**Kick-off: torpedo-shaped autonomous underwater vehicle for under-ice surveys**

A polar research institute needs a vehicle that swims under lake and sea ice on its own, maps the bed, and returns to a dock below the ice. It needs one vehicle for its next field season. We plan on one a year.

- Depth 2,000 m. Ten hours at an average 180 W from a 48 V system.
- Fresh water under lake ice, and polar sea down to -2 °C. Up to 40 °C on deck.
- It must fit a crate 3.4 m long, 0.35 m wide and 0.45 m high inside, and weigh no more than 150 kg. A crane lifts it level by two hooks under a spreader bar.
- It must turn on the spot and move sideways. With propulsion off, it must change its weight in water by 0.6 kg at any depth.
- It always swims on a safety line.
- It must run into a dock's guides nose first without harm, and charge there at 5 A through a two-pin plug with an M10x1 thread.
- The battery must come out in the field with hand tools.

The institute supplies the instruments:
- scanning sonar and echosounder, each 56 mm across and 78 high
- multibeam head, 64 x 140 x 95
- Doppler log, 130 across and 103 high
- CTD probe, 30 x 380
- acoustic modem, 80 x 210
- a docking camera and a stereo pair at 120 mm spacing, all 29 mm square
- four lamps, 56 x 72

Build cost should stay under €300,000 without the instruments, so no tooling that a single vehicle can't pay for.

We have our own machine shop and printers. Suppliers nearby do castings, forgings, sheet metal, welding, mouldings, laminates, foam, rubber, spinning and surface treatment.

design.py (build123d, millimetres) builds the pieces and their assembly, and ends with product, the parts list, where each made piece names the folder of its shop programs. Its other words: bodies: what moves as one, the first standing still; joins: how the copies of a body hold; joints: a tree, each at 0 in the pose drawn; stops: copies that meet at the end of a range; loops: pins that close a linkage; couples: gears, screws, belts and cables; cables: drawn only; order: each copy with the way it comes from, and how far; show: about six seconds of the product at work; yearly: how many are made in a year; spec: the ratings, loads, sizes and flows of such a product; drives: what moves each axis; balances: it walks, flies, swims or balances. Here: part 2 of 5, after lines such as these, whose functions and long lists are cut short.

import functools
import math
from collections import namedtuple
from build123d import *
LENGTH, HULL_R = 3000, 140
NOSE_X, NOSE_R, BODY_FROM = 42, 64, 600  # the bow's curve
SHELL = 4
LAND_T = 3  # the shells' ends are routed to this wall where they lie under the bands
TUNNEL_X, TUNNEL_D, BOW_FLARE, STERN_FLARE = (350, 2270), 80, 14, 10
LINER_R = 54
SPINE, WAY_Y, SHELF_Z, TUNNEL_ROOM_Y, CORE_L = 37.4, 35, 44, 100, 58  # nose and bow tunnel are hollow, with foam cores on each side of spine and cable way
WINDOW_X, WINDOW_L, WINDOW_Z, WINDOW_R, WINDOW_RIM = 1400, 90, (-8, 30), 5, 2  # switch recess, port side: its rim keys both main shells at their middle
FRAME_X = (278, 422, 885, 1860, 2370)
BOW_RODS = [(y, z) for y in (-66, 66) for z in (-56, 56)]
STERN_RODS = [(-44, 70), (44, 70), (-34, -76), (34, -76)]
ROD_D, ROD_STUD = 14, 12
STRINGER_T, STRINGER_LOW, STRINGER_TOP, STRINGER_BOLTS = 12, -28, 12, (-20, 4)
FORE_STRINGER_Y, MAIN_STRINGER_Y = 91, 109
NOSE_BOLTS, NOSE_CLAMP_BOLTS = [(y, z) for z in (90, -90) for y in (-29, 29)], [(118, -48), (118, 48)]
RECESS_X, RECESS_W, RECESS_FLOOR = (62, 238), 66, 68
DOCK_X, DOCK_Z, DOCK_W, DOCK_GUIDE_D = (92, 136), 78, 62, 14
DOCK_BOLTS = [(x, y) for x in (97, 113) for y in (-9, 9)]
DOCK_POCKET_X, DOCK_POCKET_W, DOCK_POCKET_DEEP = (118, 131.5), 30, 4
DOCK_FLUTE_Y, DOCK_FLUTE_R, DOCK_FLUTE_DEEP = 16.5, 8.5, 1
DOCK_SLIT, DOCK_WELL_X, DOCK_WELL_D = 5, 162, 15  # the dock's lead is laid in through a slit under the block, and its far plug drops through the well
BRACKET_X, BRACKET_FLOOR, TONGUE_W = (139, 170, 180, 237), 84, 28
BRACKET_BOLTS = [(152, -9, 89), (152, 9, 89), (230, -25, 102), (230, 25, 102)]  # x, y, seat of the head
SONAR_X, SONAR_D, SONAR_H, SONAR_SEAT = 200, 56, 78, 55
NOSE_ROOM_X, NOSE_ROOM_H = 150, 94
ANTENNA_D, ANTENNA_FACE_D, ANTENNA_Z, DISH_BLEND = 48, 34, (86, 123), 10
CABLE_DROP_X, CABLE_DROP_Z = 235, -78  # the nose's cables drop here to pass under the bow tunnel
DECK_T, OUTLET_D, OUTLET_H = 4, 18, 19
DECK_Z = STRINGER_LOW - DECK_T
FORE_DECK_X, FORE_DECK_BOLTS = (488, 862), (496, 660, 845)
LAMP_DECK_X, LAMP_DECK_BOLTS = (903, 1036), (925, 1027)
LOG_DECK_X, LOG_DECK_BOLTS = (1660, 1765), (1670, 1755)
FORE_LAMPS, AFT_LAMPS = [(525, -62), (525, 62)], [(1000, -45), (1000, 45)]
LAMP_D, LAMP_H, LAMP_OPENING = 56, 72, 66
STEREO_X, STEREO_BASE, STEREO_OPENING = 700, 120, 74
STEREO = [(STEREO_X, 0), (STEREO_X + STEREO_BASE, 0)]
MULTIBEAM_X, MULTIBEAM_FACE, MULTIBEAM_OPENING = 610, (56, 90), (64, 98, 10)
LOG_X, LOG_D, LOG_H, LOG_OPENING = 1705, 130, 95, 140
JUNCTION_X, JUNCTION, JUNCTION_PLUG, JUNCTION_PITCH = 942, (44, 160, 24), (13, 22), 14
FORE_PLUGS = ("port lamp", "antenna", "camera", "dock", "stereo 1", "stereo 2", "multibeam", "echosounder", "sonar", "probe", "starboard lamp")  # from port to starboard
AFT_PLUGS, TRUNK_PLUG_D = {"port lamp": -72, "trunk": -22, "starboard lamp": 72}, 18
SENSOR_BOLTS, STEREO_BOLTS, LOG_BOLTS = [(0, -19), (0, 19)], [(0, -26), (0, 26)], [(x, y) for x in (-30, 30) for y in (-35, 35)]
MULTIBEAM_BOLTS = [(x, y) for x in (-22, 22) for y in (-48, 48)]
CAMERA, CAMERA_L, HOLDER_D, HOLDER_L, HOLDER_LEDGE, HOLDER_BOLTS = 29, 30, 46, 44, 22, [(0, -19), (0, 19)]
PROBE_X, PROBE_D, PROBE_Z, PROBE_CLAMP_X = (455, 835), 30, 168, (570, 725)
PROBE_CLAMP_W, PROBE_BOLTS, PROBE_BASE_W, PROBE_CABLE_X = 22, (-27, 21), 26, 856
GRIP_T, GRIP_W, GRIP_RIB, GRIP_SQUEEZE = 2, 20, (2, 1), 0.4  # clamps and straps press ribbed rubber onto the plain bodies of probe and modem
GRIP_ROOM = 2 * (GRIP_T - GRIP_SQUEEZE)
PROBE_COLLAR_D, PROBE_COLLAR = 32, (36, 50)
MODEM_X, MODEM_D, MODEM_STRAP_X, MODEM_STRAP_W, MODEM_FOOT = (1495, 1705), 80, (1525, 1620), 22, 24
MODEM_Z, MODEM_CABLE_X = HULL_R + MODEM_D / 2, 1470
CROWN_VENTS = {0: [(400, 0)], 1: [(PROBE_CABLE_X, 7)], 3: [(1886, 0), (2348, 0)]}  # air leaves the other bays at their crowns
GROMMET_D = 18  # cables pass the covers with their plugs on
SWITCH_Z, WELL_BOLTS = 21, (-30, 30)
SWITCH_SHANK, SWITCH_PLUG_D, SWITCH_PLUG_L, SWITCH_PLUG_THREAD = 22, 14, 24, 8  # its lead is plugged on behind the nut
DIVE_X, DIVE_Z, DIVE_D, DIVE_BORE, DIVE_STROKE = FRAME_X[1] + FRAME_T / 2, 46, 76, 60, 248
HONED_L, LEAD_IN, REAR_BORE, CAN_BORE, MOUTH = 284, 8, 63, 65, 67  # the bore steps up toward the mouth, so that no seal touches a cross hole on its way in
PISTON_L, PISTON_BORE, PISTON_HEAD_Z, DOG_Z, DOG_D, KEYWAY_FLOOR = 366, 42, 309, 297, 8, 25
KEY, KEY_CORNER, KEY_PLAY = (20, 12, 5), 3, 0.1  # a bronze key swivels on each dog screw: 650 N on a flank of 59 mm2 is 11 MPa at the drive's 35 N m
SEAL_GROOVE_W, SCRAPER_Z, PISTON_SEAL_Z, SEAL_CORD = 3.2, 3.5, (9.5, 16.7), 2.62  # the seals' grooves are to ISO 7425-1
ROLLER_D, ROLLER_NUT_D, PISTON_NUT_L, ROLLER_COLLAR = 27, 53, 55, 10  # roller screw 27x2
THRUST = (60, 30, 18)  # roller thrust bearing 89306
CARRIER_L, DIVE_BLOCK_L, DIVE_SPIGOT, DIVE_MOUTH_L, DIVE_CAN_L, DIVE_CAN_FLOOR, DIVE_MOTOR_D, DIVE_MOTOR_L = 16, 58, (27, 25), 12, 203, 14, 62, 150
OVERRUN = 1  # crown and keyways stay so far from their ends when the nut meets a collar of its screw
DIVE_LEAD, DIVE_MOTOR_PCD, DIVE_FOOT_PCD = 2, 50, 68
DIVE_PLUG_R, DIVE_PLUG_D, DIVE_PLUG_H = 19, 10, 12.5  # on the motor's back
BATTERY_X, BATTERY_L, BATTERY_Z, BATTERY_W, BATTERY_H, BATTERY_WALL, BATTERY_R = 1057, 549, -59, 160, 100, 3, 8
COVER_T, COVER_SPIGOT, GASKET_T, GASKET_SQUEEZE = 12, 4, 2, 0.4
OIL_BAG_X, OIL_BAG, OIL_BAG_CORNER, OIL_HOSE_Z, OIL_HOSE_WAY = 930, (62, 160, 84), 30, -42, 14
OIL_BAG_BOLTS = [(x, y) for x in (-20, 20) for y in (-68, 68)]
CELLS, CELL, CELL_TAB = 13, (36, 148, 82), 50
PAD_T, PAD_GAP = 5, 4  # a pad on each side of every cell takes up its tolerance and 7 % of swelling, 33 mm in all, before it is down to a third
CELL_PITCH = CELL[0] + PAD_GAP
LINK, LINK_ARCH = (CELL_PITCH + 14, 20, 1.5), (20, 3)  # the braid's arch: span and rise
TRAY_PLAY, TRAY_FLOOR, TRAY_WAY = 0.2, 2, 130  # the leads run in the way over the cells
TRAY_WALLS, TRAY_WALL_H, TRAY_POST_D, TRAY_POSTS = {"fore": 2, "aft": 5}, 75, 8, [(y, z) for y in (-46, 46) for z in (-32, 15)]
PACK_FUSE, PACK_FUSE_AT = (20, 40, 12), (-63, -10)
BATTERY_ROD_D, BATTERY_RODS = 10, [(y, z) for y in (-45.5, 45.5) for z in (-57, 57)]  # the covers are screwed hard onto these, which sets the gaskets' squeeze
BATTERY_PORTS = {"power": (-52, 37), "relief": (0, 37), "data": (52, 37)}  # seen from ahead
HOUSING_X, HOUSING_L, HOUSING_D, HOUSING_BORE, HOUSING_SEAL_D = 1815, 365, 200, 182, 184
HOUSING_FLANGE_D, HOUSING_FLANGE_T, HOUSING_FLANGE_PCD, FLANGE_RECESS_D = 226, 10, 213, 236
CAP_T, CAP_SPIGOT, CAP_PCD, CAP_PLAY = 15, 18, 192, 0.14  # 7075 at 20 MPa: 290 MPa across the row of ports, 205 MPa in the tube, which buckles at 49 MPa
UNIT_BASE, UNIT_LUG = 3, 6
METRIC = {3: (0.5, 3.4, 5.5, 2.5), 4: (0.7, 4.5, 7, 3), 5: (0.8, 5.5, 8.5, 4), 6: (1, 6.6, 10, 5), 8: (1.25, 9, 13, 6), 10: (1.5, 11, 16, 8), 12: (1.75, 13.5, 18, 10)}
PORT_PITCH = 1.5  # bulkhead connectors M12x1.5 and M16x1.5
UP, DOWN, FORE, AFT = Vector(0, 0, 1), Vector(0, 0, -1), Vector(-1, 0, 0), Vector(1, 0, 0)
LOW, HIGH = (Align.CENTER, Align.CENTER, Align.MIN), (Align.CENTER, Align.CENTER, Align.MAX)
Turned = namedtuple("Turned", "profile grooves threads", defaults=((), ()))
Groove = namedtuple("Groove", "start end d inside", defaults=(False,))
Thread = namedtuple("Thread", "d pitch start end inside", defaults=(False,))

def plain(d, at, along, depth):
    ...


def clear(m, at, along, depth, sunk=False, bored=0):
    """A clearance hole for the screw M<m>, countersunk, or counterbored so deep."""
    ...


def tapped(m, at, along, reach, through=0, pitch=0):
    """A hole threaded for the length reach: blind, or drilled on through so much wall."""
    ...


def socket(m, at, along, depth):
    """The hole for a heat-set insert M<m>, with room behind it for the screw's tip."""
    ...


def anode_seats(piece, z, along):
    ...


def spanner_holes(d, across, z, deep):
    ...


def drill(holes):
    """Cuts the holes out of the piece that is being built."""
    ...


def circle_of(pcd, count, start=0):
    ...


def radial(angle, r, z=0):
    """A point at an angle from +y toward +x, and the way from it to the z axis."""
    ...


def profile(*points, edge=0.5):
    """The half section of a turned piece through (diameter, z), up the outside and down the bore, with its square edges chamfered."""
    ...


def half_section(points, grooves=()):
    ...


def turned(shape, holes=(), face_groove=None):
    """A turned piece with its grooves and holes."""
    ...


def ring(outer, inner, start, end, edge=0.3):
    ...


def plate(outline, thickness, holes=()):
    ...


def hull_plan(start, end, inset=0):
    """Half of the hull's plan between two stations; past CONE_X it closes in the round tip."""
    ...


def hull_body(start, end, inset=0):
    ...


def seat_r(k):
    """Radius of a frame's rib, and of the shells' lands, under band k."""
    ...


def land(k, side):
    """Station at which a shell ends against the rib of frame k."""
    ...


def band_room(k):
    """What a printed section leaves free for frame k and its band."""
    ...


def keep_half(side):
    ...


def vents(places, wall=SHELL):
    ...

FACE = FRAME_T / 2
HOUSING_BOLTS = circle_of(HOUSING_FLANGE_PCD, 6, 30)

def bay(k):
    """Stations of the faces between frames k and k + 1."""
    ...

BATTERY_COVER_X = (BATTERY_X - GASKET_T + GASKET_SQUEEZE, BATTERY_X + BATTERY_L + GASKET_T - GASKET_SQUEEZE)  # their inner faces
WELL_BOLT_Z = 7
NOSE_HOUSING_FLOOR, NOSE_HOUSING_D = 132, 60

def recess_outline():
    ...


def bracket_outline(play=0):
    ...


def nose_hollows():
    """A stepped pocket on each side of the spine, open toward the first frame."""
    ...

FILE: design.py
@functools.cache
def nose_body():
    """Both halves in one, with the rooms that they share."""
    with BuildPart() as nose:
        add(hull_body(NOSE_X, land(0, -1)))
        fillet(nose.edges().filter_by(GeomType.CIRCLE).sort_by(Axis.X)[0], 3)
        revolve(band_room(0), Axis.X, mode=Mode.SUBTRACT)
        with BuildSketch():
            Polygon((0, 0), (NOSE_ROOM_X + 1, 0), (NOSE_ROOM_X + 1, NOSE_HOUSING_D / 2), (108.3, NOSE_HOUSING_D / 2), (82.3, 59.5), (72.5, 59.5), (72.5, 63.3), (49.8, 63.3), (49.8, 58.5), (0, 58.5), align=None)
        revolve(axis=Axis.X, mode=Mode.SUBTRACT)  # the camera housing's bed
        add(nose_hollows(), mode=Mode.SUBTRACT)
        with Locations((NOSE_ROOM_X, 0, 0)):
            Box(FRAME_X[0] - NOSE_ROOM_X, 2 * SPINE + 2, NOSE_ROOM_H, align=(Align.MIN, Align.CENTER, Align.CENTER), mode=Mode.SUBTRACT)
        with Locations((SONAR_X, 0, SONAR_SEAT), Location((SONAR_X, 0, -SONAR_SEAT), (180, 0, 0))):
            Cylinder(SONAR_D / 2 + 0.4, HULL_R, align=LOW, mode=Mode.SUBTRACT)
        with Locations((SONAR_X, 0, 0)):
            Cylinder(OUTLET_D / 2 + 1.5, 2 * SONAR_SEAT + 2, mode=Mode.SUBTRACT)
    return nose.part


def sonar_holes(side):
    return [clear(4, (SONAR_X + x, y, side * NOSE_ROOM_H / 2), (0, 0, side), SONAR_SEAT - NOSE_ROOM_H / 2) for x, y in SENSOR_BOLTS]


NOSE_CLAMP_HOLES = [clear(5, (*p, -HULL_R), UP, HULL_R, bored=HULL_R - 12) for p in NOSE_CLAMP_BOLTS]
UPPER_NOSE_SOCKETS = [*(socket(5, (FRAME_X[0] - FACE, *p), FORE, 16) for p in NOSE_BOLTS[:2]), *(socket(5, (*p, 0), UP, 15) for p in NOSE_CLAMP_BOLTS),
                      *(socket(3, (*p, RECESS_FLOOR), DOWN, 12) for p in DOCK_BOLTS), *(socket(3, (x, y, BRACKET_FLOOR), DOWN, 13) for x, y, _ in BRACKET_BOLTS)]
LOWER_NOSE_SOCKETS = [socket(5, (FRAME_X[0] - FACE, *p), FORE, 16) for p in NOSE_BOLTS[2:]]


def make_upper_nose():
    with BuildPart() as skim:  # the shallow step of the recess
        extrude(recess_outline(), HULL_R)
        add(hull_body(NOSE_X, FRAME_X[0], 1.5), mode=Mode.SUBTRACT)
    with BuildPart() as nose:
        add(nose_body())
        keep_half(1)
        add(skim.part, mode=Mode.SUBTRACT)
        with BuildSketch(Plane.XY.offset(RECESS_FLOOR)):
            with Locations((RECESS_X[0] + 1, 0)):
                Rectangle(BRACKET_X[0] - RECESS_X[0] - 2, RECESS_W - 1, align=(Align.MIN, Align.CENTER))
        extrude(amount=HULL_R, mode=Mode.SUBTRACT)
        extrude(bracket_outline(0.3), HULL_R, mode=Mode.SUBTRACT)
        with BuildSketch(Plane.XY.offset(BRACKET_FLOOR + 1)):  # way down for the dock plug's cable
            with Locations((DOCK_WELL_X, 0)):
                Circle(DOCK_WELL_D / 2)
                Rectangle(DOCK_WELL_X - DOCK_X[1], 8, align=(Align.MAX, Align.CENTER))
        extrude(amount=NOSE_ROOM_H / 2 - BRACKET_FLOOR - 2, mode=Mode.SUBTRACT)
        drill(UPPER_NOSE_SOCKETS + sonar_holes(1))
    return nose.part


def make_lower_nose():
    with BuildPart() as nose:
        add(nose_body())
        keep_half(-1)
        with Locations((CABLE_DROP_X, 0, CABLE_DROP_Z)):
            Box(FRAME_X[0] - CABLE_DROP_X, 2 * SPINE + 2, -CABLE_DROP_Z, align=(Align.MIN, Align.CENTER, Align.MIN), mode=Mode.SUBTRACT)
        drill(LOWER_NOSE_SOCKETS + NOSE_CLAMP_HOLES + sonar_holes(-1))
    return nose.part


BRACKET_HOLES = [clear(3, (x, y, HULL_R), DOWN, HULL_R - BRACKET_FLOOR, bored=HULL_R - seat) for x, y, seat in BRACKET_BOLTS]


def make_sonar_bracket():
    with BuildPart() as bracket:
        extrude(bracket_outline(), 50)
        add(hull_body(NOSE_X, FRAME_X[0], 1), mode=Mode.INTERSECT)
        with Locations((SONAR_X, 0, 0)):
            Cylinder(SONAR_D / 2 + 0.4, HULL_R, align=LOW, mode=Mode.SUBTRACT)
        drill(BRACKET_HOLES)
    return bracket.part


DOCK_H = 2 * (DOCK_Z - RECESS_FLOOR)
DOCK_L, DOCK_GUIDE_Y, DOCK_ARCH_T = DOCK_X[1] - DOCK_X[0], (DOCK_W - DOCK_H) / 2, 4
DOCK_END_HOLES = [*(plain(DOCK_GUIDE_D, (s * DOCK_GUIDE_Y, 0, 0), UP, DOCK_L - 12) for s in (-1, 1)), tapped(10, (0, 0, 0), UP, 14, DOCK_L, 1)]
DOCK_HOLES = [clear(3, (y, DOCK_H / 2, x - DOCK_X[0]), (0, -1, 0), DOCK_H, sunk=True) for x, y in DOCK_BOLTS]


def dock_outline(arch=False):
    with BuildSketch() as outline:
        SlotOverall(DOCK_W, DOCK_H)
        if arch:
            with BuildLine():
                top = ThreePointArc((-DOCK_W / 2 + 4, 8), (0, DOCK_H / 2 + 6), (DOCK_W / 2 - 4, 8))
                Line(top @ 1, top @ 0)
            make_face()
            fillet([v for v in outline.vertices() if 5 < v.Y < DOCK_H / 2 + 0.01], 9)
        else:
            with Locations(*[(s * DOCK_FLUTE_Y, DOCK_H / 2 + DOCK_FLUTE_R - DOCK_FLUTE_DEEP) for s in (-1, 1)]):
                Circle(DOCK_FLUTE_R, mode=Mode.SUBTRACT)
    return outline.sketch


def dock_pocket(inset=0):
    """In the block's top, ahead of its arch."""
    with BuildSketch(Plane((0, DOCK_H / 2, sum(DOCK_POCKET_X) / 2 - DOCK_X[0]), x_dir=AFT, z_dir=(0, 1, 0))) as pocket:
        RectangleRounded(DOCK_POCKET_W - 2 * inset, DOCK_POCKET_X[1] - DOCK_POCKET_X[0] - 2 * inset, 2.1)
    return pocket.sketch


def make_dock_block():
    with BuildPart() as block:
        extrude(dock_outline(), DOCK_L)
        extrude(Pos(0, 0, DOCK_L - DOCK_ARCH_T) * dock_outline(arch=True), DOCK_ARCH_T, dir=UP)
        extrude(dock_pocket(), -DOCK_POCKET_DEEP, mode=Mode.SUBTRACT)
        drill(DOCK_END_HOLES + DOCK_HOLES)
        Box(DOCK_SLIT, DOCK_H, DOCK_L, align=(Align.CENTER, Align.MAX, Align.MIN), mode=Mode.SUBTRACT)
    return block.part


def make_dock_plug():
    with BuildPart() as plug:
        with BuildSketch():
            RectangleRounded(26, 17, 6)
        extrude(amount=-13)
        Cylinder(5, 12, align=LOW)
        with Locations((-7.5, 0, -13), (7.5, 0, -13)):
            Cone(2.6, 4.5, 6, align=HIGH)
            Cylinder(2.6, 26, align=HIGH)
    return plug.part


# ======================================================================== cross tunnels
NOZZLE_D, NOZZLE_L, NOZZLE_BOLTS = 97, 44, (-9.5, 9.5)  # the side thruster's own nozzle


def mouths(body, x, r):
    """Edges where a tunnel of the radius r at station x breaks through the skin."""
    return [e for e in body.edges() if all(abs(math.hypot((e @ t).X - x, (e @ t).Z) - r) < 0.01 and abs((e @ t).Y) > 80 for t in (0, 0.3, 0.6))]


def across_hull(k):
    return Locations(Location((TUNNEL_X[k], 0, 0), (90, 0, 0)))


def tunnel_half(k, start, end, flare):
    """The upper half of the hull round tunnel k."""
    with BuildPart() as body:
        revolve(hull_plan(start, end), Axis.X, 180)
        with across_hull(k):
            Cylinder(TUNNEL_D / 2, 3 * HULL_R, mode=Mode.SUBTRACT)
        fillet(mouths(body.part, TUNNEL_X[k], TUNNEL_D / 2), flare)
        with across_hull(k):
            Cylinder(NOZZLE_D / 2 + 0.1, NOZZLE_L + 0.4, mode=Mode.SUBTRACT)
        with Locations(Location((TUNNEL_X[k], 0, 0), (0, 90, 0))):  # the thruster's cable
            Cylinder(6, 70, align=LOW, mode=Mode.SUBTRACT)
    return body.part


TUNNEL_ROOM_R = seat_r(0) - LAND_T - 1


def bow_tunnel_room(side):
    """The hollow of a half, over its tube. Two cradles in it hold the half behind the rods."""
    start, end = bay(0)
    with BuildPart() as room:
        with BuildSketch(Plane.YZ.offset(start - 1)):
            Circle(TUNNEL_ROOM_R)
            with Locations((0, SHELF_Z)):
                Rectangle(2 * TUNNEL_ROOM_Y, HULL_R, align=(Align.CENTER, Align.MIN), mode=Mode.INTERSECT)
            with Locations(*[(y, SHELF_Z + 4) for y, z in BOW_RODS if z > 0]):
                Rectangle(ROD_D + 4, 10, mode=Mode.SUBTRACT)
        extrude(amount=end - start + 2)
        with Locations((TUNNEL_X[0] + TUNNEL_D / 2 + SHELL, 0, 0)):  # the cables rise here
            Box(TUNNEL_D, 2 * WAY_Y, SHELF_Z + 1, align=(Align.MIN, Align.CENTER, Align.MIN))
        with across_hull(0):
            Cylinder(NOZZLE_D / 2 + SHELL, NOZZLE_L + 2 * SHELL, mode=Mode.SUBTRACT)
        with Locations((TUNNEL_X[0], 0, 0)):
            if side > 0:
                with Locations((0, 0, ANTENNA_Z[0] - SHELL)):
                    Cylinder(ANTENNA_D / 2 + SHELL, HULL_R, align=LOW, mode=Mode.SUBTRACT)
            else:
                Box(14, NOZZLE_L - 12, NOZZLE_D / 2 + 7, align=LOW, mode=Mode.SUBTRACT)
    return room.part


def bow_tunnel_half(side):
    """The lower half is built the same way up."""
    with BuildPart() as body:
        add(tunnel_half(0, land(0, 1), land(1, -1), BOW_FLARE))
        for k in (0, 1):
            revolve(band_room(k), Axis.X, mode=Mode.SUBTRACT)
        add(bow_tunnel_room(side), mode=Mode.SUBTRACT)
        with BuildSketch(Plane.YZ.offset(FRAME_X[0])):
            with Locations(*BOW_RODS):
                Circle(ROD_D / 2 + 0.2)
        extrude(amount=FRAME_X[1] - FRAME_X[0], mode=Mode.SUBTRACT)
    return body.part


def make_upper_tunnel():
    with BuildPart() as half:
        add(bow_tunnel_half(1))
        with Locations((TUNNEL_X[0], 0, ANTENNA_Z[0])):
            Cylinder(ANTENNA_D / 2 + 0.1, HULL_R, align=LOW, mode=Mode.SUBTRACT)
            Cylinder(8, SHELL + 1, align=HIGH, mode=Mode.SUBTRACT)  # passes its plug
        with Locations((TUNNEL_X[0], 0, ANTENNA_Z[1] - 1)):
            Cone(ANTENNA_D / 2 + 0.1, ANTENNA_D / 2 + 14, 14, align=LOW, mode=Mode.SUBTRACT)  # the dish round the antenna
        fillet([e for e in half.edges() if all((e @ t).Z > ANTENNA_Z[1] and math.hypot((e @ t).X - TUNNEL_X[0], (e @ t).Y) < ANTENNA_D for t in (0, 0.5, 1))], DISH_BLEND)
        drill(vents(CROWN_VENTS[0], HULL_R - TUNNEL_ROOM_R))
    return half.part


BOW_THRUSTER_HOLES = [clear(3, (TUNNEL_X[0], y, HULL_R), DOWN, HULL_R - NOZZLE_D / 2, bored=HULL_R - NOZZLE_D / 2 - 7) for y in NOZZLE_BOLTS]


def make_lower_tunnel():
    with BuildPart() as half:
        add(bow_tunnel_half(-1))
        drill(BOW_THRUSTER_HOLES)
    return half.part


def make_antenna():
    with BuildPart() as antenna:
        Cylinder(ANTENNA_D / 2, ANTENNA_Z[1] - ANTENNA_Z[0], align=LOW)
        fillet(antenna.edges().sort_by(Axis.Z)[-1], 1)
        with Locations((0, 0, ANTENNA_Z[1] - ANTENNA_Z[0])):
            Cylinder(ANTENNA_FACE_D / 2, 0.8, align=HIGH, mode=Mode.SUBTRACT)  # its window lies in a rim
    return antenna.part


LINER_LUG, LINER_LUG_T = (LINER_R + 4.5, 45), 8
LINER_PAD = min(abs(z) for _, z in STERN_RODS) - ROD_D / 2 - 0.2
LINER_HOLES = [clear(4, (s * LINER_LUG[0], LINER_LUG[1], LINER_LUG_T), DOWN, LINER_LUG_T) for s in (-1, 1)]
LINER_SOCKETS = [socket(4, (s * LINER_LUG[0], -LINER_LUG[1], 0), UP, LINER_LUG_T) for s in (-1, 1)]
STERN_THRUSTER_HOLES = [clear(3, (0, y, LINER_R + 4), DOWN, 10, bored=2.5) for y in NOZZLE_BOLTS]


def make_stern_tunnel():
    """One half; its origin lies on the tunnel's axis."""
    x = TUNNEL_X[1]
    with BuildPart() as collar:  # lies behind the shell all round the mouth
        with Locations(Location((x, 0, 0), (90, 0, 0))):
            Cylinder(LINER_R + 4, 2 * HULL_R)
        add(hull_body(x - 70, x + 70, SHELL + 0.4), mode=Mode.INTERSECT)
    with BuildPart() as tube:
        with Locations(Location((x, 0, 0), (90, 0, 0))):
            Cylinder(LINER_R, 3 * HULL_R)
        add(collar.part)
        add(tunnel_half(1, x - 80, x + 80, STERN_FLARE), mode=Mode.INTERSECT)
    with BuildPart() as half:
        add(Pos(-x, 0, 0) * tube.part)
        with Locations(*[(sx * (LINER_LUG[0] + 0.5), sy * LINER_LUG[1], 0) for sx in (-1, 1) for sy in (-1, 1)]):
            Box(12, 16, LINER_LUG_T, align=LOW)
        with Locations(*[(0, sy * STERN_RODS[1][0], LINER_R - 4) for sy in (-1, 1)]):  # pads lie against the upper rods
            Box(60, 10, LINER_PAD - LINER_R + 4, align=LOW)
        with Locations(Location((0, 0, 0), (0, 90, 0))):
            Cylinder(6, 70, align=LOW, mode=Mode.SUBTRACT)
        drill([h._replace(at=h.at + (0, 0, 30), depth=h.depth + 30, bore=(8.5, 30)) for h in LINER_HOLES] + LINER_SOCKETS + STERN_THRUSTER_HOLES)
    return half.part


def blade(radii, chords, pitch, thickness):
    """A right-handed blade along +x, lofted through one section at each radius."""
    sections = []
    for r, chord in zip(radii, chords):
        angle = math.atan2(pitch, 2 * math.pi * r)
        on = Plane((r, 0, 0), x_dir=(0, math.cos(angle), math.sin(angle)), z_dir=AFT).from_local_coords
        sections.append(Wire([Edge.make_three_point_arc(on((-s * chord / 2, 0)), on((0, s * thickness / 2)), on((s * chord / 2, 0))) for s in (1, -1)]))
    return Solid.make_loft(sections)


def make_side_thruster():
    """Nozzle, struts and potted stator; x points to its cable, y to its tapped holes."""
    with BuildPart() as body:
        revolve(half_section(ring(NOZZLE_D, TUNNEL_D - 1, -NOZZLE_L / 2, NOZZLE_L / 2, 1).profile), Axis.Z)
        revolve(half_section(profile((0, -58), (14, -55), (30, -44), (40, -26), (40, -10), (0, -10), edge=0)), Axis.Z)
        with Locations((0, 0, -16)):
            with PolarLocations(30, 4):
                Box(26, 3, 11)
        revolve(half_section(profile((0, -34), (10.2, -34), (10.2, -29.9), (6.1, -29.9), (6.1, -10), (0, -10), edge=0)), Axis.Z, mode=Mode.SUBTRACT)
        drill([plain(3, (0, NOZZLE_D / 2, z), (0, -1, 0), 6.5) for z in NOZZLE_BOLTS])
    return body.part


def make_side_propeller():
    with BuildPart() as rotor:
        revolve(half_section(profile((0, -33.5), (10, -33.5), (10, -30), (6, -30), (6, -9.9), (40, -9.9), (40, 18), (30, 38), (12, 50), (0, 52), edge=0)), Axis.Z)
        with Locations((0, 0, 5)):
            with PolarLocations(0, 3):
                add(blade((17, 27, 36), (20, 28, 22), 75, 2.4))
    return rotor.part


# ======================================================================== decks and the sensors under them
def around(places, bolts):
    return [(x + u, y + v) for x, y in places for u, v in bolts]


def unit_bolts(at, size):
    """The two screws of a bought box with a lug on each side."""
    return [(at[0], at[1] + s * (size[1] / 2 + UNIT_LUG)) for s in (-1, 1)]


Deck = namedtuple("Deck", "span stringer bolts outlets sensors windows")
DECKS = {"Fore deck": Deck(FORE_DECK_X, FORE_STRINGER_Y, FORE_DECK_BOLTS, FORE_LAMPS + STEREO + [(MULTIBEAM_X, 0)],
                           around(FORE_LAMPS, SENSOR_BOLTS) + around(STEREO, STEREO_BOLTS) + around([(MULTIBEAM_X, 0)], MULTIBEAM_BOLTS), [(STEREO_X + STEREO_BASE / 2, 0, 60, 130)]),
         "Lamp deck": Deck(LAMP_DECK_X, MAIN_STRINGER_Y, LAMP_DECK_BOLTS, AFT_LAMPS, around(AFT_LAMPS, SENSOR_BOLTS), [(JUNCTION_X, 0, 30, 110)]),
         "Log deck": Deck(LOG_DECK_X, MAIN_STRINGER_Y, LOG_DECK_BOLTS, [(LOG_X, 0)], around([(LOG_X, 0)], LOG_BOLTS), [(LOG_X + 7, s * 74, 70, 36) for s in (-1, 1)])}
OIL_BAG_HOLES = [clear(4, (*p, DECK_T), DOWN, DECK_T, sunk=True) for p in around([(OIL_BAG_X, 0)], OIL_BAG_BOLTS)]
JUNCTION_THREADS = [tapped(3, (*p, DECK_T), DOWN, DECK_T, DECK_T) for p in unit_bolts((JUNCTION_X, 0), JUNCTION)]


def deck_outline(name):
    deck = DECKS[name]
    with BuildSketch() as outline:
        with Locations((sum(deck.span) / 2, 0)):
            RectangleRounded(deck.span[1] - deck.span[0], 2 * deck.stringer + STRINGER_T + 4, 5)
        with Locations(*deck.outlets):
            Circle(OUTLET_D / 2 + 2, mode=Mode.SUBTRACT)
        for x, y, long, wide in deck.windows:
            with Locations((x, y)):
                RectangleRounded(long, wide, 10, mode=Mode.SUBTRACT)
    return outline.sketch


def deck_screw_holes(name):
    return [clear(4, (x, s * DECKS[name].stringer, 0), UP, DECK_T, sunk=True) for x in DECKS[name].bolts for s in (-1, 1)]


def deck_sensor_holes(name):
    return [clear(4, (*p, DECK_T), DOWN, DECK_T) for p in DECKS[name].sensors]


def deck_holes(name):
    return deck_screw_holes(name) + deck_sensor_holes(name) + (OIL_BAG_HOLES + JUNCTION_THREADS if name == "Lamp deck" else [])


def make_deck(name):
    return plate(deck_outline(name), DECK_T, deck_holes(name))


SENSOR_THREAD = 9


def sensor_head(bolts):
    """Cable outlet and tapped holes on the face z = 0 of a bought sensor that hangs under it."""
    Cylinder(OUTLET_D / 2, OUTLET_H, align=LOW)
    drill([plain(4, (*p, 0), DOWN, SENSOR_THREAD) for p in bolts])


def make_sonar():
    with BuildPart() as sonar:
        revolve(half_section(profile((0, -SONAR_H), (SONAR_D - 6, -SONAR_H), (SONAR_D, -SONAR_H + 4), (SONAR_D, 0), (0, 0))), Axis.Z)
        sensor_head(SENSOR_BOLTS)
    return sonar.part


def make_flasher():
    with BuildPart() as lamp:
        revolve(half_section(profile((0, -LAMP_H + 3), (44, -LAMP_H + 3), (46, -LAMP_H), (LAMP_D, -LAMP_H), (LAMP_D, 0), (0, 0)), [Groove(z, z + 2, LAMP_D - 5) for z in range(-56, -30, 6)]), Axis.Z)
        sensor_head(SENSOR_BOLTS)
    return lamp.part


def make_multibeam():
    with BuildPart() as head:
        Box(64, 140, 56, align=HIGH)
        Box(*MULTIBEAM_FACE, 95, align=HIGH)
        fillet(head.edges().filter_by(Axis.Z), 8)
        sensor_head(MULTIBEAM_BOLTS)
    return head.part


def make_velocity_log():
    with BuildPart() as log:
        revolve(half_section(profile((0, -LOG_H - 6), (30, -LOG_H - 6), (LOG_D, -LOG_H + 14), (LOG_D, 0), (0, 0))), Axis.Z)
        with PolarLocations(37, 4, 45):
            with Locations(Location((0, 0, -LOG_H + 3), (0, -22, 0))):
                Cylinder(22, 6)  # four transducers
        sensor_head(LOG_BOLTS)
    return log.part


STEREO_FLOOR, STEREO_L, WINDOW_GLASS, WINDOW_GROOVE = 12, 88, (59, 9), (56.4, 51, 1.6)  # the groove holds an O-ring 51x2
STEREO_HOUSING = Turned(profile((0, 0), (62, 0), (62, STEREO_L), (HOLDER_D, STEREO_L), (HOLDER_D, STEREO_FLOOR), (0, STEREO_FLOOR), edge=0.4),
                        [Groove(STEREO_L - 14, STEREO_L - 11, 60.4)], [Thread(62, 1, STEREO_L - 11, STEREO_L)])
STEREO_HOLES = [tapped(12, (0, 0, 0), UP, STEREO_FLOOR, STEREO_FLOOR, PORT_PITCH), *(tapped(4, (*p, 0), UP, SENSOR_THREAD) for p in STEREO_BOLTS),
                *(tapped(3, (y, x, STEREO_FLOOR), DOWN, 7) for x, y in HOLDER_BOLTS)]
WINDOW_LIP, WINDOW_PILOT_Z, WINDOW_PILOT_D = STEREO_L + WINDOW_GLASS[1] + 1, STEREO_L + 5, WINDOW_GLASS[0] + 0.2  # the pilot centres the window over its seal
WINDOW_RING = Turned(profile((62, STEREO_L - 10), (69, STEREO_L - 10), (69, WINDOW_LIP + 3), (48, WINDOW_LIP + 3), (48, WINDOW_LIP), (WINDOW_PILOT_D, WINDOW_LIP), (WINDOW_PILOT_D, WINDOW_PILOT_Z), (62, WINDOW_PILOT_Z), edge=0.4),
                     [Groove(WINDOW_PILOT_Z - 3, WINDOW_PILOT_Z, 63, True)], [Thread(62, 1, STEREO_L - 10, WINDOW_PILOT_Z - 3, True)])
WINDOW_RING_HOLES = spanner_holes(3, 69, WINDOW_LIP, 2.5)


def make_stereo_housing():
    return turned(STEREO_HOUSING, STEREO_HOLES, (*WINDOW_GROOVE[:2], STEREO_L - WINDOW_GROOVE[2], STEREO_L))


def make_window_ring():
    return turned(WINDOW_RING, WINDOW_RING_HOLES)


def make_unit(size, round_body=False):
    """A bought box on a base plate with two lugs."""
    long, wide, high = size
    with BuildPart() as unit:
        with BuildSketch():
            RectangleRounded(min(long, 24), wide + 4 * UNIT_LUG - 2, 4)
            with Locations(*unit_bolts((0, 0), size)):
                Circle(METRIC[3][1] / 2, mode=Mode.SUBTRACT)
        extrude(amount=UNIT_BASE)
        with BuildSketch():
            Circle(long / 2) if round_body else RectangleRounded(long, wide, 3)
        extrude(amount=high)
        chamfer(unit.faces().sort_by(Axis.Z)[-1].edges(), 1)
    return unit.part


OUTLET_Z = DECK_Z + OUTLET_H - 5  # the cables lie at this height over the decks
PLUG_Y = {name: (k - (len(FORE_PLUGS) - 1) / 2) * JUNCTION_PITCH for k, name in enumerate(FORE_PLUGS)}

def make_junction_box():
    """With the mated plug of each cable."""
    with BuildPart() as box:
        add(make_unit(JUNCTION))
        for side, places in ((-1, PLUG_Y), (1, AFT_PLUGS)):
            for name, y in places.items():
                with Locations(Location((side * JUNCTION[0] / 2, y, OUTLET_Z - STRINGER_LOW), (0, side * 90, 0))):
                    Cylinder((TRUNK_PLUG_D if name == "trunk" else JUNCTION_PLUG[0]) / 2, JUNCTION_PLUG[1], align=LOW)
    return box.part


# ======================================================================== probe, modem and switch
def make_grip(d):
    """The strip as it lies in a clamp for the diameter d, with its ribs not yet squeezed."""
    with BuildPart() as strip:
        with BuildSketch(Plane.XZ):
            with Locations(((d + GRIP_ROOM) / 2, 0)):
                Rectangle(GRIP_T - GRIP_RIB[1], GRIP_W, align=(Align.MAX, Align.CENTER))
                with GridLocations(0, GRIP_W / 4, 1, 4):
                    Rectangle(GRIP_T, GRIP_RIB[0], align=(Align.MAX, Align.CENTER))
        revolve(axis=Axis.Z, revolution_arc=180)
    return strip.part


def make_probe():
    long = PROBE_X[1] - PROBE_X[0]
    with BuildPart() as probe:
        revolve(half_section(profile((0, 0), (14, 0), (PROBE_D, 9), (PROBE_D, PROBE_COLLAR[0]), *((PROBE_COLLAR_D, z) for z in PROBE_COLLAR), (PROBE_D, PROBE_COLLAR[1]),
                                     (PROBE_D, long - 20), (PROBE_COLLAR_D, long - 20), (PROBE_COLLAR_D, long), (0, long))), Axis.Z)
        with Locations((0, 0, 25)):
            with PolarLocations(12, 4):
                Box(12, 11, 20, mode=Mode.SUBTRACT)  # the cage round the sensors
        with BuildSketch(Plane.XY.offset(PROBE_COLLAR[0])):  # the collar's knurl
            with PolarLocations(PROBE_COLLAR_D / 2, 36):
                Rectangle(0.9, 0.9, rotation=45)
        extrude(amount=PROBE_COLLAR[1] - PROBE_COLLAR[0], mode=Mode.SUBTRACT)
    return probe.part


def make_probe_base():
    with BuildPart() as base:
        with BuildSketch():
            with Locations((0, HULL_R - 5)):
                Rectangle(PROBE_BASE_W, PROBE_Z - HULL_R - 4, align=(Align.CENTER, Align.MIN))
            Circle(HULL_R, mode=Mode.SUBTRACT)
            with Locations((0, PROBE_Z)):
                Circle(PROBE_D / 2, mode=Mode.SUBTRACT)
        extrude(amount=PROBE_CLAMP_X[1] - PROBE_CLAMP_X[0] + PROBE_CLAMP_W)
    return base.part


PROBE_CLAMP_TOP = PROBE_Z + (PROBE_D + GRIP_ROOM) / 2 + 3
PROBE_CLAMP_HOLES = [clear(3, (y, PROBE_CLAMP_TOP, 0), (0, -1, 0), 55, bored=PROBE_CLAMP_TOP - math.sqrt(HULL_R ** 2 - y ** 2) - 35.5) for y in PROBE_BOLTS]


def make_probe_clamp():
    port, starboard = PROBE_BOLTS[0] - 7, PROBE_BOLTS[1] + 6
    with BuildPart() as clamp:
        with BuildSketch():
            Polygon((port - 4, 120), (starboard, 120), (starboard, PROBE_Z + 6), (10, PROBE_CLAMP_TOP), (-12, PROBE_CLAMP_TOP), (port, PROBE_Z + 6), align=None)
            Circle(HULL_R + 0.1, mode=Mode.SUBTRACT)
            with Locations((0, PROBE_Z - 30)):
                SlotCenterToCenter(60, PROBE_D + GRIP_ROOM, rotation=90, mode=Mode.SUBTRACT)
        extrude(amount=PROBE_CLAMP_W / 2, both=True)
        drill(PROBE_CLAMP_HOLES)
    return clamp.part


def make_modem():
    long = MODEM_X[1] - MODEM_X[0]
    with BuildPart() as modem:
        revolve(half_section(profile((0, 0), (MODEM_D - 8, 0), (MODEM_D, 4), (MODEM_D, 62), (MODEM_D - 12, 70), (MODEM_D - 12, 100), (MODEM_D, 108), (MODEM_D, long), (0, long), edge=0)), Axis.Z)
        fillet(modem.edges().filter_by(GeomType.CIRCLE).sort_by(Axis.Z)[-1], 30)
        with BuildSketch(Plane.YZ):  # guard loop over the connector
            with Locations((34, -28)):
                SlotCenterToCenter(56, 30, rotation=-48)
                SlotCenterToCenter(56, 16, rotation=-48, mode=Mode.SUBTRACT)
        extrude(amount=5, both=True)
        with Locations((0, -14, 0)):
            Cylinder(8, 8, align=HIGH)
    return modem.part


STRAP_T = 4
STRAP_HOLES = [clear(3, *radial(s * MODEM_FOOT, HULL_R + STRAP_T + 0.1), STRAP_T) for s in (-1, 1)]


def make_modem_strap():
    with BuildPart() as strap:
        with BuildSketch():
            Circle(HULL_R + STRAP_T + 0.1)
            Polygon((0, 0), *[tuple(radial(s * (MODEM_FOOT + 4), 2 * HULL_R)[0])[:2] for s in (1, -1)], align=None, mode=Mode.INTERSECT)
            with Locations((0, MODEM_Z - 40)):
                SlotCenterToCenter(80, MODEM_D + GRIP_ROOM + 2 * STRAP_T, rotation=90)
                SlotCenterToCenter(80, MODEM_D + GRIP_ROOM, rotation=90, mode=Mode.SUBTRACT)
            Circle(HULL_R + 0.1, mode=Mode.SUBTRACT)
        extrude(amount=MODEM_STRAP_W / 2, both=True)
        drill(STRAP_HOLES)
    return strap.part


WELL_Y, WELL_WALL = -MAIN_STRINGER_Y - STRINGER_T / 2, 3
WELL_HOLES = [clear(4, (x, WELL_Y - WELL_WALL, WELL_BOLT_Z), (0, 1, 0), WELL_WALL) for x in WELL_BOLTS]
SWITCH_HOLE = plain(10.5, (0, WELL_Y - WELL_WALL - 4, SWITCH_Z), (0, 1, 0), WELL_WALL + 4)


def make_switch_well():
    with BuildPart() as well:
        for grow, floor, mode in ((WINDOW_RIM, 0, Mode.ADD), (0, WELL_WALL, Mode.SUBTRACT)):
            with BuildSketch(Plane.XZ.offset(floor - WELL_Y)):
                with Locations((0, sum(WINDOW_Z) / 2)):
                    RectangleRounded(WINDOW_L + 2 * grow, WINDOW_Z[1] - WINDOW_Z[0] + 2 * grow, WINDOW_R + grow)
            extrude(amount=30, mode=mode)
        Cylinder(HULL_R, 2 * WINDOW_L, rotation=(0, 90, 0), mode=Mode.INTERSECT)
        with Locations(Location((0, WELL_Y - 1, SWITCH_Z), (90, 0, 0))):
            Cylinder(10.5, WELL_WALL + 3, align=LOW)
        drill(WELL_HOLES + [SWITCH_HOLE])
    return well.part


def make_grommet():
    bead, under = GROMMET_D + 1.4, -SHELL - 0.35
    return turned(Turned(profile((5, under - 2), (GROMMET_D - 1, under - 2), (bead, under), (GROMMET_D, under), (GROMMET_D, 0), (GROMMET_D + 4, 0), (GROMMET_D + 2, 1.5), (5, 1.5), edge=0)))


def make_switch():
    with BuildPart() as switch:
        Cylinder(5, SWITCH_SHANK, align=HIGH)
        Cylinder(8.5, 6, align=LOW)
        Box(5, 16, 14, align=LOW)
    return switch.part


SWITCH_PLUG_Y = SWITCH_HOLE.at.Y + SWITCH_SHANK - SWITCH_PLUG_THREAD


def make_switch_plug():
    return turned(Turned(profile((10, 0), (SWITCH_PLUG_D, 0), (SWITCH_PLUG_D, SWITCH_PLUG_L - 6), (8, SWITCH_PLUG_L), (0, SWITCH_PLUG_L), (0, SWITCH_PLUG_THREAD + 1), (10, SWITCH_PLUG_THREAD + 1))))


# ======================================================================== dive cell, along its axis from the second frame
THRUST_Z = PISTON_L + DIVE_STROKE + ROLLER_COLLAR  # fore face of the thrust bearing
CARRIER_Z = THRUST_Z + THRUST[2] - 2
DIVE_BLOCK_Z = CARRIER_Z + CARRIER_L
DIVE_JOINT = DIVE_BLOCK_Z + DIVE_SPIGOT[0]  # the cylinder's end
DIVE_MOTOR_Z = DIVE_BLOCK_Z + DIVE_BLOCK_L
DIVE_CAN_Z = DIVE_MOTOR_Z - DIVE_SPIGOT[1]
DIVE_END = DIVE_CAN_Z + DIVE_CAN_L
DIVE_MOUTHS = (DIVE_JOINT - DIVE_MOUTH_L, DIVE_CAN_Z + DIVE_MOUTH_L)  # how far each reaches in
DIVE_PINS, DIVE_PIN_Z, DIVE_PIN_SUNK = (0, 120, 240), (DIVE_JOINT - 7.5, DIVE_CAN_Z + 7.5), 0.6  # radial screws, on the wet side of the O-rings; their heads stay inside the tube's round
DIVE_SEALS = [Groove(z, z + 3.4, CAN_BORE - 4) for z in (DIVE_BLOCK_Z + 4, DIVE_MOTOR_Z - 7.4)]
DIVE_CYLINDER = Turned(profile((DIVE_BORE, 0), (DIVE_D, 0), (DIVE_D, DIVE_JOINT), (MOUTH, DIVE_JOINT), (MOUTH, DIVE_MOUTHS[0]), (CAN_BORE, DIVE_MOUTHS[0] - 3), (CAN_BORE, CARRIER_Z),
                               (REAR_BORE, CARRIER_Z), (REAR_BORE, HONED_L + LEAD_IN), (DIVE_BORE, HONED_L), edge=0.4))
DOG_SEAT, DOG_HEAD_H = DIVE_D / 2 - 1, 2.2
DOG_WALL = DOG_SEAT - REAR_BORE / 2
DOG_THREAD = DOG_WALL + 1  # its shoulder keeps the key in the keyway
DOG_HOLES = [tapped(10, (s * DOG_SEAT, 0, DOG_Z), (-s, 0, 0), DOG_WALL + 0.6, DOG_WALL + 0.6, 1) for s in (-1, 1)]
DOG_SPOT_D = 16


def dive_pins(z):
    return [clear(5, *radial(a, DIVE_D / 2, z), (DIVE_D - CAN_BORE) / 2 + 0.5)._replace(sink=2.24 * 5 + 2 * DIVE_PIN_SUNK) for a in DIVE_PINS]


DIVE_CYLINDER_PINS, DIVE_CAN_PINS = map(dive_pins, DIVE_PIN_Z)
DIVE_CYLINDER_HOLES = [tapped(4, (*p, 0), UP, 11) for p in circle_of(DIVE_FOOT_PCD, 4, 45)] + DIVE_CYLINDER_PINS + DOG_HOLES
PISTON_D, PISTON_HEAD_D = DIVE_BORE - 0.3, REAR_BORE - 0.3
GUIDE_BORES = (DIVE_BORE, REAR_BORE)
SCRAPER_GROOVE, PISTON_SEALS = Groove(SCRAPER_Z, SCRAPER_Z + SEAL_GROOVE_W, DIVE_BORE - 6), [Groove(z, z + SEAL_GROOVE_W, DIVE_BORE - 7.5) for z in PISTON_SEAL_Z]
PISTON_GUIDES = [Groove(z, z + 9.8, bore - 3) for z, bore in zip((24, PISTON_L - 17), GUIDE_BORES)]
PISTON = Turned(profile((0, OVERRUN), (PISTON_D, OVERRUN), (PISTON_D, PISTON_HEAD_Z - 2), (PISTON_HEAD_D, PISTON_HEAD_Z), (PISTON_HEAD_D, PISTON_L), (ROLLER_NUT_D, PISTON_L), (ROLLER_NUT_D, PISTON_L - PISTON_NUT_L),
                        (PISTON_BORE, PISTON_L - PISTON_NUT_L), (PISTON_BORE, 20), (0, 20), edge=0.8), [SCRAPER_GROOVE, *PISTON_SEALS, *PISTON_GUIDES])
KEYWAY_Z, KEYWAY = DOG_Z - DIVE_STROKE / 2, (DIVE_STROKE + KEY[0] + 2 * OVERRUN, KEY[1] + KEY_PLAY, KEY_CORNER + 0.2)  # its middle; length, width and corner
KEY_HOLE = [plain(DOG_D, (0, 0, KEY[2]), DOWN, KEY[2])]
PISTON_SET_HOLES = [tapped(5, (0, s * PISTON_HEAD_D / 2, PISTON_L - 32), (0, -s, 0), 5.2, 5.2) for s in (-1, 1)]
DIVE_BEARING_Z = DIVE_BLOCK_Z - 7
CARRIER = Turned(profile((THRUST[0] + 0.1, CARRIER_Z), (CAN_BORE - 0.1, CARRIER_Z), (CAN_BORE - 0.1, DIVE_BLOCK_Z), (32, DIVE_BLOCK_Z), (32, DIVE_BEARING_Z), (26, DIVE_BEARING_Z), (26, CARRIER_Z + 2), (THRUST[0] + 0.1, CARRIER_Z + 2), edge=0.3))
DIVE_BLOCK = Turned(profile((40, DIVE_BLOCK_Z), (CAN_BORE - 0.1, DIVE_BLOCK_Z), (CAN_BORE - 0.1, DIVE_MOUTHS[0] - 1), (MOUTH - 0.1, DIVE_MOUTHS[0] + 0.5), (MOUTH - 0.1, DIVE_JOINT), (DIVE_D, DIVE_JOINT), (DIVE_D, DIVE_CAN_Z),
                            (MOUTH - 0.1, DIVE_CAN_Z), (MOUTH - 0.1, DIVE_MOUTHS[1] - 0.5), (CAN_BORE - 0.1, DIVE_MOUTHS[1] + 1), (CAN_BORE - 0.1, DIVE_MOTOR_Z),
                            (32, DIVE_MOTOR_Z), (32, DIVE_BLOCK_Z + 8), (40, DIVE_BLOCK_Z + 8)), DIVE_SEALS)
DIVE_MOTOR_BOLTS = circle_of(DIVE_MOTOR_PCD, 6)
DIVE_MOTOR_HOLES = [clear(4, (*p, DIVE_BLOCK_Z), UP, DIVE_BLOCK_L, bored=5) for p in DIVE_MOTOR_BOLTS]
DIVE_BLOCK_PINS = [tapped(5, *radial(a, MOUTH / 2, z), 9.5) for a in DIVE_PINS for z in DIVE_PIN_Z]
DIVE_CAN = Turned(profile((MOUTH, DIVE_CAN_Z), (DIVE_D, DIVE_CAN_Z), (DIVE_D, DIVE_END), (0, DIVE_END), (0, DIVE_END - DIVE_CAN_FLOOR), (CAN_BORE, DIVE_END - DIVE_CAN_FLOOR), (CAN_BORE, DIVE_MOUTHS[1] + 3), (MOUTH, DIVE_MOUTHS[1]), edge=0.4))
DIVE_CAN_HOLES = DIVE_CAN_PINS + [tapped(12, (0, 0, DIVE_END), DOWN, DIVE_CAN_FLOOR, DIVE_CAN_FLOOR, PORT_PITCH)]


def make_dive_cylinder():
    with BuildPart() as cylinder:
        revolve(half_section(DIVE_CYLINDER.profile), Axis.Z)
        for hole in DOG_HOLES:
            with Locations(Plane(hole.at, z_dir=-hole.along)):
                Cylinder(DOG_SPOT_D / 2, 5, align=LOW, mode=Mode.SUBTRACT)
        drill(DIVE_CYLINDER_HOLES)
    return cylinder.part


def make_piston():
    with BuildPart() as piston:
        revolve(half_section(PISTON.profile, PISTON.grooves), Axis.Z)
        for side in (-1, 1):
            with BuildSketch(Plane((side * KEYWAY_FLOOR, 0, KEYWAY_Z), x_dir=UP, z_dir=(side, 0, 0))):
                RectangleRounded(*KEYWAY)
            extrude(amount=10, mode=Mode.SUBTRACT)
        drill(PISTON_SET_HOLES)
    return piston.part


def key_outline():
    with BuildSketch() as outline:
        RectangleRounded(*KEY[:2], KEY_CORNER)
    return outline.sketch


def make_piston_key():
    return plate(key_outline(), KEY[2], KEY_HOLE)


def make_piston_seal():
    """A slide ring on its energising O-ring, not yet squeezed."""
    with BuildPart() as seal:
        with BuildSketch(Plane.XZ):
            with Locations(((PISTON_SEALS[0].d + SEAL_CORD) / 2, 0)):
                Circle(SEAL_CORD / 2)
            Polygon(*ring(DIVE_BORE + 0.9, DIVE_BORE - 2.4, -1.5, 1.5).profile, align=None)
        revolve(axis=Axis.Z)
    return seal.part


def make_scraper():
    """Its lip leans toward the sea."""
    floor = SCRAPER_GROOVE.d
    return turned(Turned(profile((floor, -1.5), (floor + 3, -1.5), (floor + 3.6, -0.3), (DIVE_BORE + 0.2, -1.5), (DIVE_BORE + 0.8, -1.2), (DIVE_BORE - 0.8, 1.5), (floor, 1.5), edge=0)))


def make_guide_strip(k):
    return make_ring(GUIDE_BORES[k] - 0.04, PISTON_GUIDES[k].d, 9.7, 0)


def make_bearing_carrier():
    """The block holds it against the step in the cylinder."""
    return turned(CARRIER)


def make_dive_block():
    return turned(DIVE_BLOCK, DIVE_MOTOR_HOLES + DIVE_BLOCK_PINS)


def make_dive_can():
    return turned(DIVE_CAN, DIVE_CAN_HOLES)


def make_dog_screw():
    tip = KEYWAY_FLOOR - DOG_SEAT + 0.5
    with BuildPart() as dog:
        revolve(half_section(profile((0, tip), (DOG_D - 0.05, tip), (DOG_D - 0.05, -DOG_THREAD), (10, -DOG_THREAD), (10, 0), (15, 0), (15, DOG_HEAD_H), (0, DOG_HEAD_H), edge=0.3)), Axis.Z)
        key_socket(5, DOG_HEAD_H, 3)
    return dog.part


def flat_shaft(d, start, end):
    """A gearbox's output shaft with its flat; the same shape is its socket in the screw."""
    with BuildPart() as shaft:
        with Locations((0, 0, start)):
            Cylinder(d / 2, end - start, align=LOW)
        with Locations((d / 2 - d / 12, 0, start)):
            Box(d, d, end - start, align=(Align.MIN, Align.CENTER, Align.MIN), mode=Mode.SUBTRACT)
    return shaft.part


def make_gear_motor(d, long, boss, shaft, bolts, thread, deep):
    """Gearbox, motor and encoder behind the face z = 0."""
    with BuildPart() as motor:
        revolve(half_section(profile((0, -long), (d - 6, -long), (d - 6, -0.85 * long), (d - 2, -0.85 * long), (d - 2, -0.45 * long), (d, -0.45 * long), (d, 0), (boss, 0), (boss, 2), (shaft + 0.1, 2), (shaft + 0.1, -6),
                                     (shaft + 4.2, -6), (shaft + 4.2, -10), (0, -10), edge=0.3)), Axis.Z)
        drill([plain(thread, (*p, 0), DOWN, deep) for p in bolts])
    return motor.part


def make_dive_motor():
    """With its mated plug."""
    with BuildPart() as motor:
        add(make_gear_motor(DIVE_MOTOR_D, DIVE_MOTOR_L, 32, 14, DIVE_MOTOR_BOLTS, 4, 12))
        with Locations((-DIVE_PLUG_R, 0, -DIVE_MOTOR_L)):
            Cylinder(DIVE_PLUG_D / 2, DIVE_PLUG_H, align=HIGH)
    return motor.part


def make_motor_shaft(d, long):
    with BuildPart() as shaft:
        revolve(half_section(profile((0, -9.9), (d + 4, -9.9), (d + 4, -6.1), (d, -6.1), (d, 3), (0, 3), edge=0)), Axis.Z)
        add(flat_shaft(d, 3, long))
    return shaft.part


def make_roller_screw():
    """Its two collars end the nut's travel, so that a stalled motor loads nothing but the screw."""
    fore, aft = PISTON_L - PISTON_NUT_L, PISTON_L + DIVE_STROKE
    with BuildPart() as screw:
        revolve(half_section(profile((0, fore - 4), (36, fore - 4), (36, fore), (ROLLER_D, fore), (ROLLER_D, aft), (THRUST[0] - 4, aft), (THRUST[0] - 4, THRUST_Z), (THRUST[1], THRUST_Z), (THRUST[1], CARRIER_Z), (23.5, CARRIER_Z),
                                     (23.5, DIVE_BEARING_Z), (20, DIVE_BEARING_Z), (20, DIVE_MOTOR_Z - 3), (0, DIVE_MOTOR_Z - 3))), Axis.Z)
        add(flat_shaft(14, DIVE_MOTOR_Z - 26, DIVE_MOTOR_Z), mode=Mode.SUBTRACT)
    return screw.part


def make_roller_nut():
    """The piston's set screws reach into its two dimples."""
    return turned(ring(ROLLER_NUT_D, ROLLER_D + 0.1, 0, PISTON_NUT_L), [plain(5.1, (0, s * ROLLER_NUT_D / 2, PISTON_NUT_L - 32), (0, -s, 0), 2) for s in (-1, 1)])


# ======================================================================== battery, along the hull about the middle of its tube
BATTERY_EAR = (STRINGER_LOW - BATTERY_Z - 14, STRINGER_LOW - BATTERY_Z)  # under the stringers
COVER_ROD_HOLES = [clear(5, (*p, -COVER_T), UP, COVER_T) for p in BATTERY_RODS]
COVER_EAR_HOLES = [clear(5, (s * MAIN_STRINGER_Y, BATTERY_EAR[0], -COVER_T / 2), (0, 1, 0), BATTERY_EAR[1] - BATTERY_EAR[0]) for s in (-1, 1)]
BMS, BMS_AT = (64, 80, 12), (0, -8)
OIL_PORT = (0, OIL_HOSE_Z - BATTERY_Z)
COVER_PORTS = {"fore": [tapped(6, (*OIL_PORT, -COVER_T), UP, 10, COVER_T + COVER_SPIGOT)],
               "aft": [*(tapped(16 if name == "power" else 12, (*p, -COVER_T), UP, 13, COVER_T + COVER_SPIGOT, PORT_PITCH) for name, p in BATTERY_PORTS.items()),
                       *(tapped(3, (*p, COVER_SPIGOT), DOWN, 8) for p in [p[::-1] for p in unit_bolts(BMS_AT[::-1], BMS)] + unit_bolts(PACK_FUSE_AT, PACK_FUSE)),
                       *anode_seats("Aft battery cover", -COVER_T, UP)]}
BATTERY_ROD_L = BATTERY_COVER_X[1] - BATTERY_COVER_X[0]
BATTERY_ROD = ring(BATTERY_ROD_D, 0, 0, BATTERY_ROD_L, 0.5)
BATTERY_ROD_HOLES = [tapped(5, (0, 0, 0), UP, 15), tapped(5, (0, 0, BATTERY_ROD_L), DOWN, 15)]


def battery_section(inset=0):
    with BuildSketch() as section:
        RectangleRounded(BATTERY_W - 2 * inset, BATTERY_H - 2 * inset, BATTERY_R - inset)
    return section.sketch


def make_battery_tube():
    return plate(battery_section() - battery_section(BATTERY_WALL), BATTERY_L)


def gasket_outline():
    return battery_section(-1.5) - battery_section(BATTERY_WALL)


def make_battery_gasket():
    return plate(gasket_outline(), GASKET_T)


def cover_outline():
    """Two lobes above and a bar below take the rods; the bar also closes the keel."""
    wide, high, ear = BATTERY_W / 2 + 2, BATTERY_H / 2 + 2, MAIN_STRINGER_Y + 7
    (y, z), lobe = BATTERY_RODS[-1], BATTERY_ROD_D + 1
    with BuildSketch() as outline:
        RectangleRounded(2 * wide, 2 * high, BATTERY_R + 2)
        with Locations((0, BATTERY_EAR[0])):
            Rectangle(2 * ear, BATTERY_EAR[1] - BATTERY_EAR[0], align=(Align.CENTER, Align.MIN))
        with Locations((-y, z - 10), (y, z - 10)):
            SlotCenterToCenter(20, lobe, rotation=90)
        with Locations((0, 10 - z)):
            RectangleRounded(2 * y + lobe, 20 + lobe, lobe / 2)
        fillet([v for v in outline.vertices() if abs(abs(v.X) - wide) < 0.01 and any(abs(v.Y - h) < 0.01 for h in BATTERY_EAR) or abs(abs(v.Y) - high) < 0.01 and abs(v.X) < y + lobe], 3.5)
    return outline.sketch


def make_battery_cover(end):
    with BuildPart() as cover:
        extrude(cover_outline(), COVER_T, dir=DOWN)
        extrude(battery_section(BATTERY_WALL + 0.3), COVER_SPIGOT)
        drill(COVER_ROD_HOLES + COVER_EAR_HOLES + COVER_PORTS[end])
    return cover.part


def make_battery_rod():
    return turned(BATTERY_ROD, BATTERY_ROD_HOLES)


TRAY_L, PACK_L = (BATTERY_ROD_L - TRAY_PLAY) / 2 - COVER_SPIGOT, CELLS * CELL_PITCH + PAD_GAP
PACK_ENDS = {"fore": TRAY_L - TRAY_WALLS["fore"], "aft": PACK_L - TRAY_L + TRAY_WALLS["fore"]}  # from the middle of the tube


def make_cell_tray(end):
    """The two meet in the middle and line the tube. The pads' push goes to the covers: the fore wall lies on its cover, the aft one stands on posts over board and fuse."""
    floor = TRAY_FLOOR + TRAY_PLAY + BATTERY_WALL - BATTERY_H / 2
    with BuildPart() as tray:
        extrude(battery_section(BATTERY_WALL + TRAY_PLAY), TRAY_L)
        with BuildSketch():
            with Locations((0, floor)):
                RectangleRounded(CELL[1] + 0.6, CELL[2] + 0.3, 3, align=(Align.CENTER, Align.MIN))
                Rectangle(TRAY_WAY, -2 * floor, align=(Align.CENTER, Align.MIN))
        extrude(amount=BATTERY_L, mode=Mode.SUBTRACT)
        with BuildSketch(Plane.XY.offset(PACK_ENDS[end])):
            with Locations((0, floor - 1)):
                Rectangle(CELL[1] + 2, TRAY_WALL_H, align=(Align.CENTER, Align.MIN))
            if end == "fore":
                with Locations((OIL_PORT[0], OIL_PORT[1] + 10)):  # the oil rises from its port to the way over the cells
                    SlotCenterToCenter(20, 10, rotation=90, mode=Mode.SUBTRACT)
        extrude(amount=TRAY_WALLS[end])
        if end == "aft":
            with Locations(*[(*p, TRAY_L) for p in TRAY_POSTS]):
                Cylinder(TRAY_POST_D / 2, TRAY_L - PACK_ENDS[end], align=HIGH)
    return tray.part


def make_relief_valve():
    with BuildPart() as valve:
        revolve(half_section(profile((0, -12), (12, -12), (12, 0), (15, 0), (15, 14), (0, 14))), Axis.Z)
        with BuildSketch():
            RegularPolygon(17 / 2, 6, major_radius=False)
        extrude(amount=6)
    return valve.part


def make_cell():
    with BuildPart() as cell:
        Box(*CELL, align=LOW)
        fillet(cell.edges().filter_by(Axis.X), 4)
        with Locations((0, -CELL_TAB, CELL[2]), (0, CELL_TAB, CELL[2])):
            Box(16, 24, 2, align=LOW)
    return cell.part


def pad_outline():
    with BuildSketch() as outline:
        RectangleRounded(CELL[1] - 2, CELL[2] - 2, 4)
    return outline.sketch


def make_cell_pad():
    """At its free thickness."""
    return plate(pad_outline(), PAD_T)


def make_cell_link():
    """The braid arches between its pressed ends, and follows the cells as they move."""
    (long, wide, thick), (span, rise) = LINK, LINK_ARCH
    with BuildPart() as link:
        with BuildSketch(Plane.XZ):
            with BuildLine():
                for z in (0, thick):
                    ThreePointArc((-span / 2, z), (0, z + rise), (span / 2, z))
                for s in (-1, 1):
                    Polyline((s * span / 2, 0), (s * long / 2, 0), (s * long / 2, thick), (s * span / 2, thick))
            make_face()
        extrude(amount=wide / 2, both=True)
    return link.part


def oil_bag_section(play=0):
    """It hangs under the face y = 0."""
    with BuildSketch() as section:
        with Locations((0, -OIL_BAG[2] / 2)):
            Rectangle(OIL_BAG[1] + 2 * play, OIL_BAG[2] + 2 * play)
        fillet(section.vertices().group_by(Axis.Y)[0], OIL_BAG_CORNER + play)
    return section.sketch


OIL_BAG_PORT = plain(6, (OIL_BAG[0] / 2, 0, OIL_HOSE_Z - DECK_Z), FORE, 9)


def make_battery_compensator():
    with BuildPart() as box:
        extrude(Plane.YZ * oil_bag_section(), OIL_BAG[0] / 2, both=True)
        drill([OIL_BAG_PORT, *(plain(4, (*p, 0), DOWN, SENSOR_THREAD) for p in OIL_BAG_BOLTS)])
    return box.part


# ======================================================================== main housing, along the hull from the tube's fore end
HOUSING_FLANGE_Z = FRAME_X[3] + FACE - HOUSING_FLANGE_T - HOUSING_X
HOUSING_TUBE = Turned(profile((HOUSING_SEAL_D, 0), (HOUSING_D, 0), (HOUSING_D, HOUSING_FLANGE_Z), (HOUSING_FLANGE_D, HOUSING_FLANGE_Z), (HOUSING_FLANGE_D, HOUSING_FLANGE_Z + HOUSING_FLANGE_T), (HOUSING_D, HOUSING_FLANGE_Z + HOUSING_FLANGE_T),
                              (HOUSING_D, HOUSING_L), (HOUSING_SEAL_D, HOUSING_L), (HOUSING_SEAL_D, HOUSING_L - 20), (HOUSING_BORE, HOUSING_L - 22), (HOUSING_BORE, 22), (HOUSING_SEAL_D, 20), edge=0.8))
CAP_BOLTS = circle_of(CAP_PCD, 8, 22.5)
HOUSING_FLANGE_HOLES = [tapped(5, (*p, HOUSING_FLANGE_Z + HOUSING_FLANGE_T), DOWN, HOUSING_FLANGE_T, HOUSING_FLANGE_T) for p in HOUSING_BOLTS]
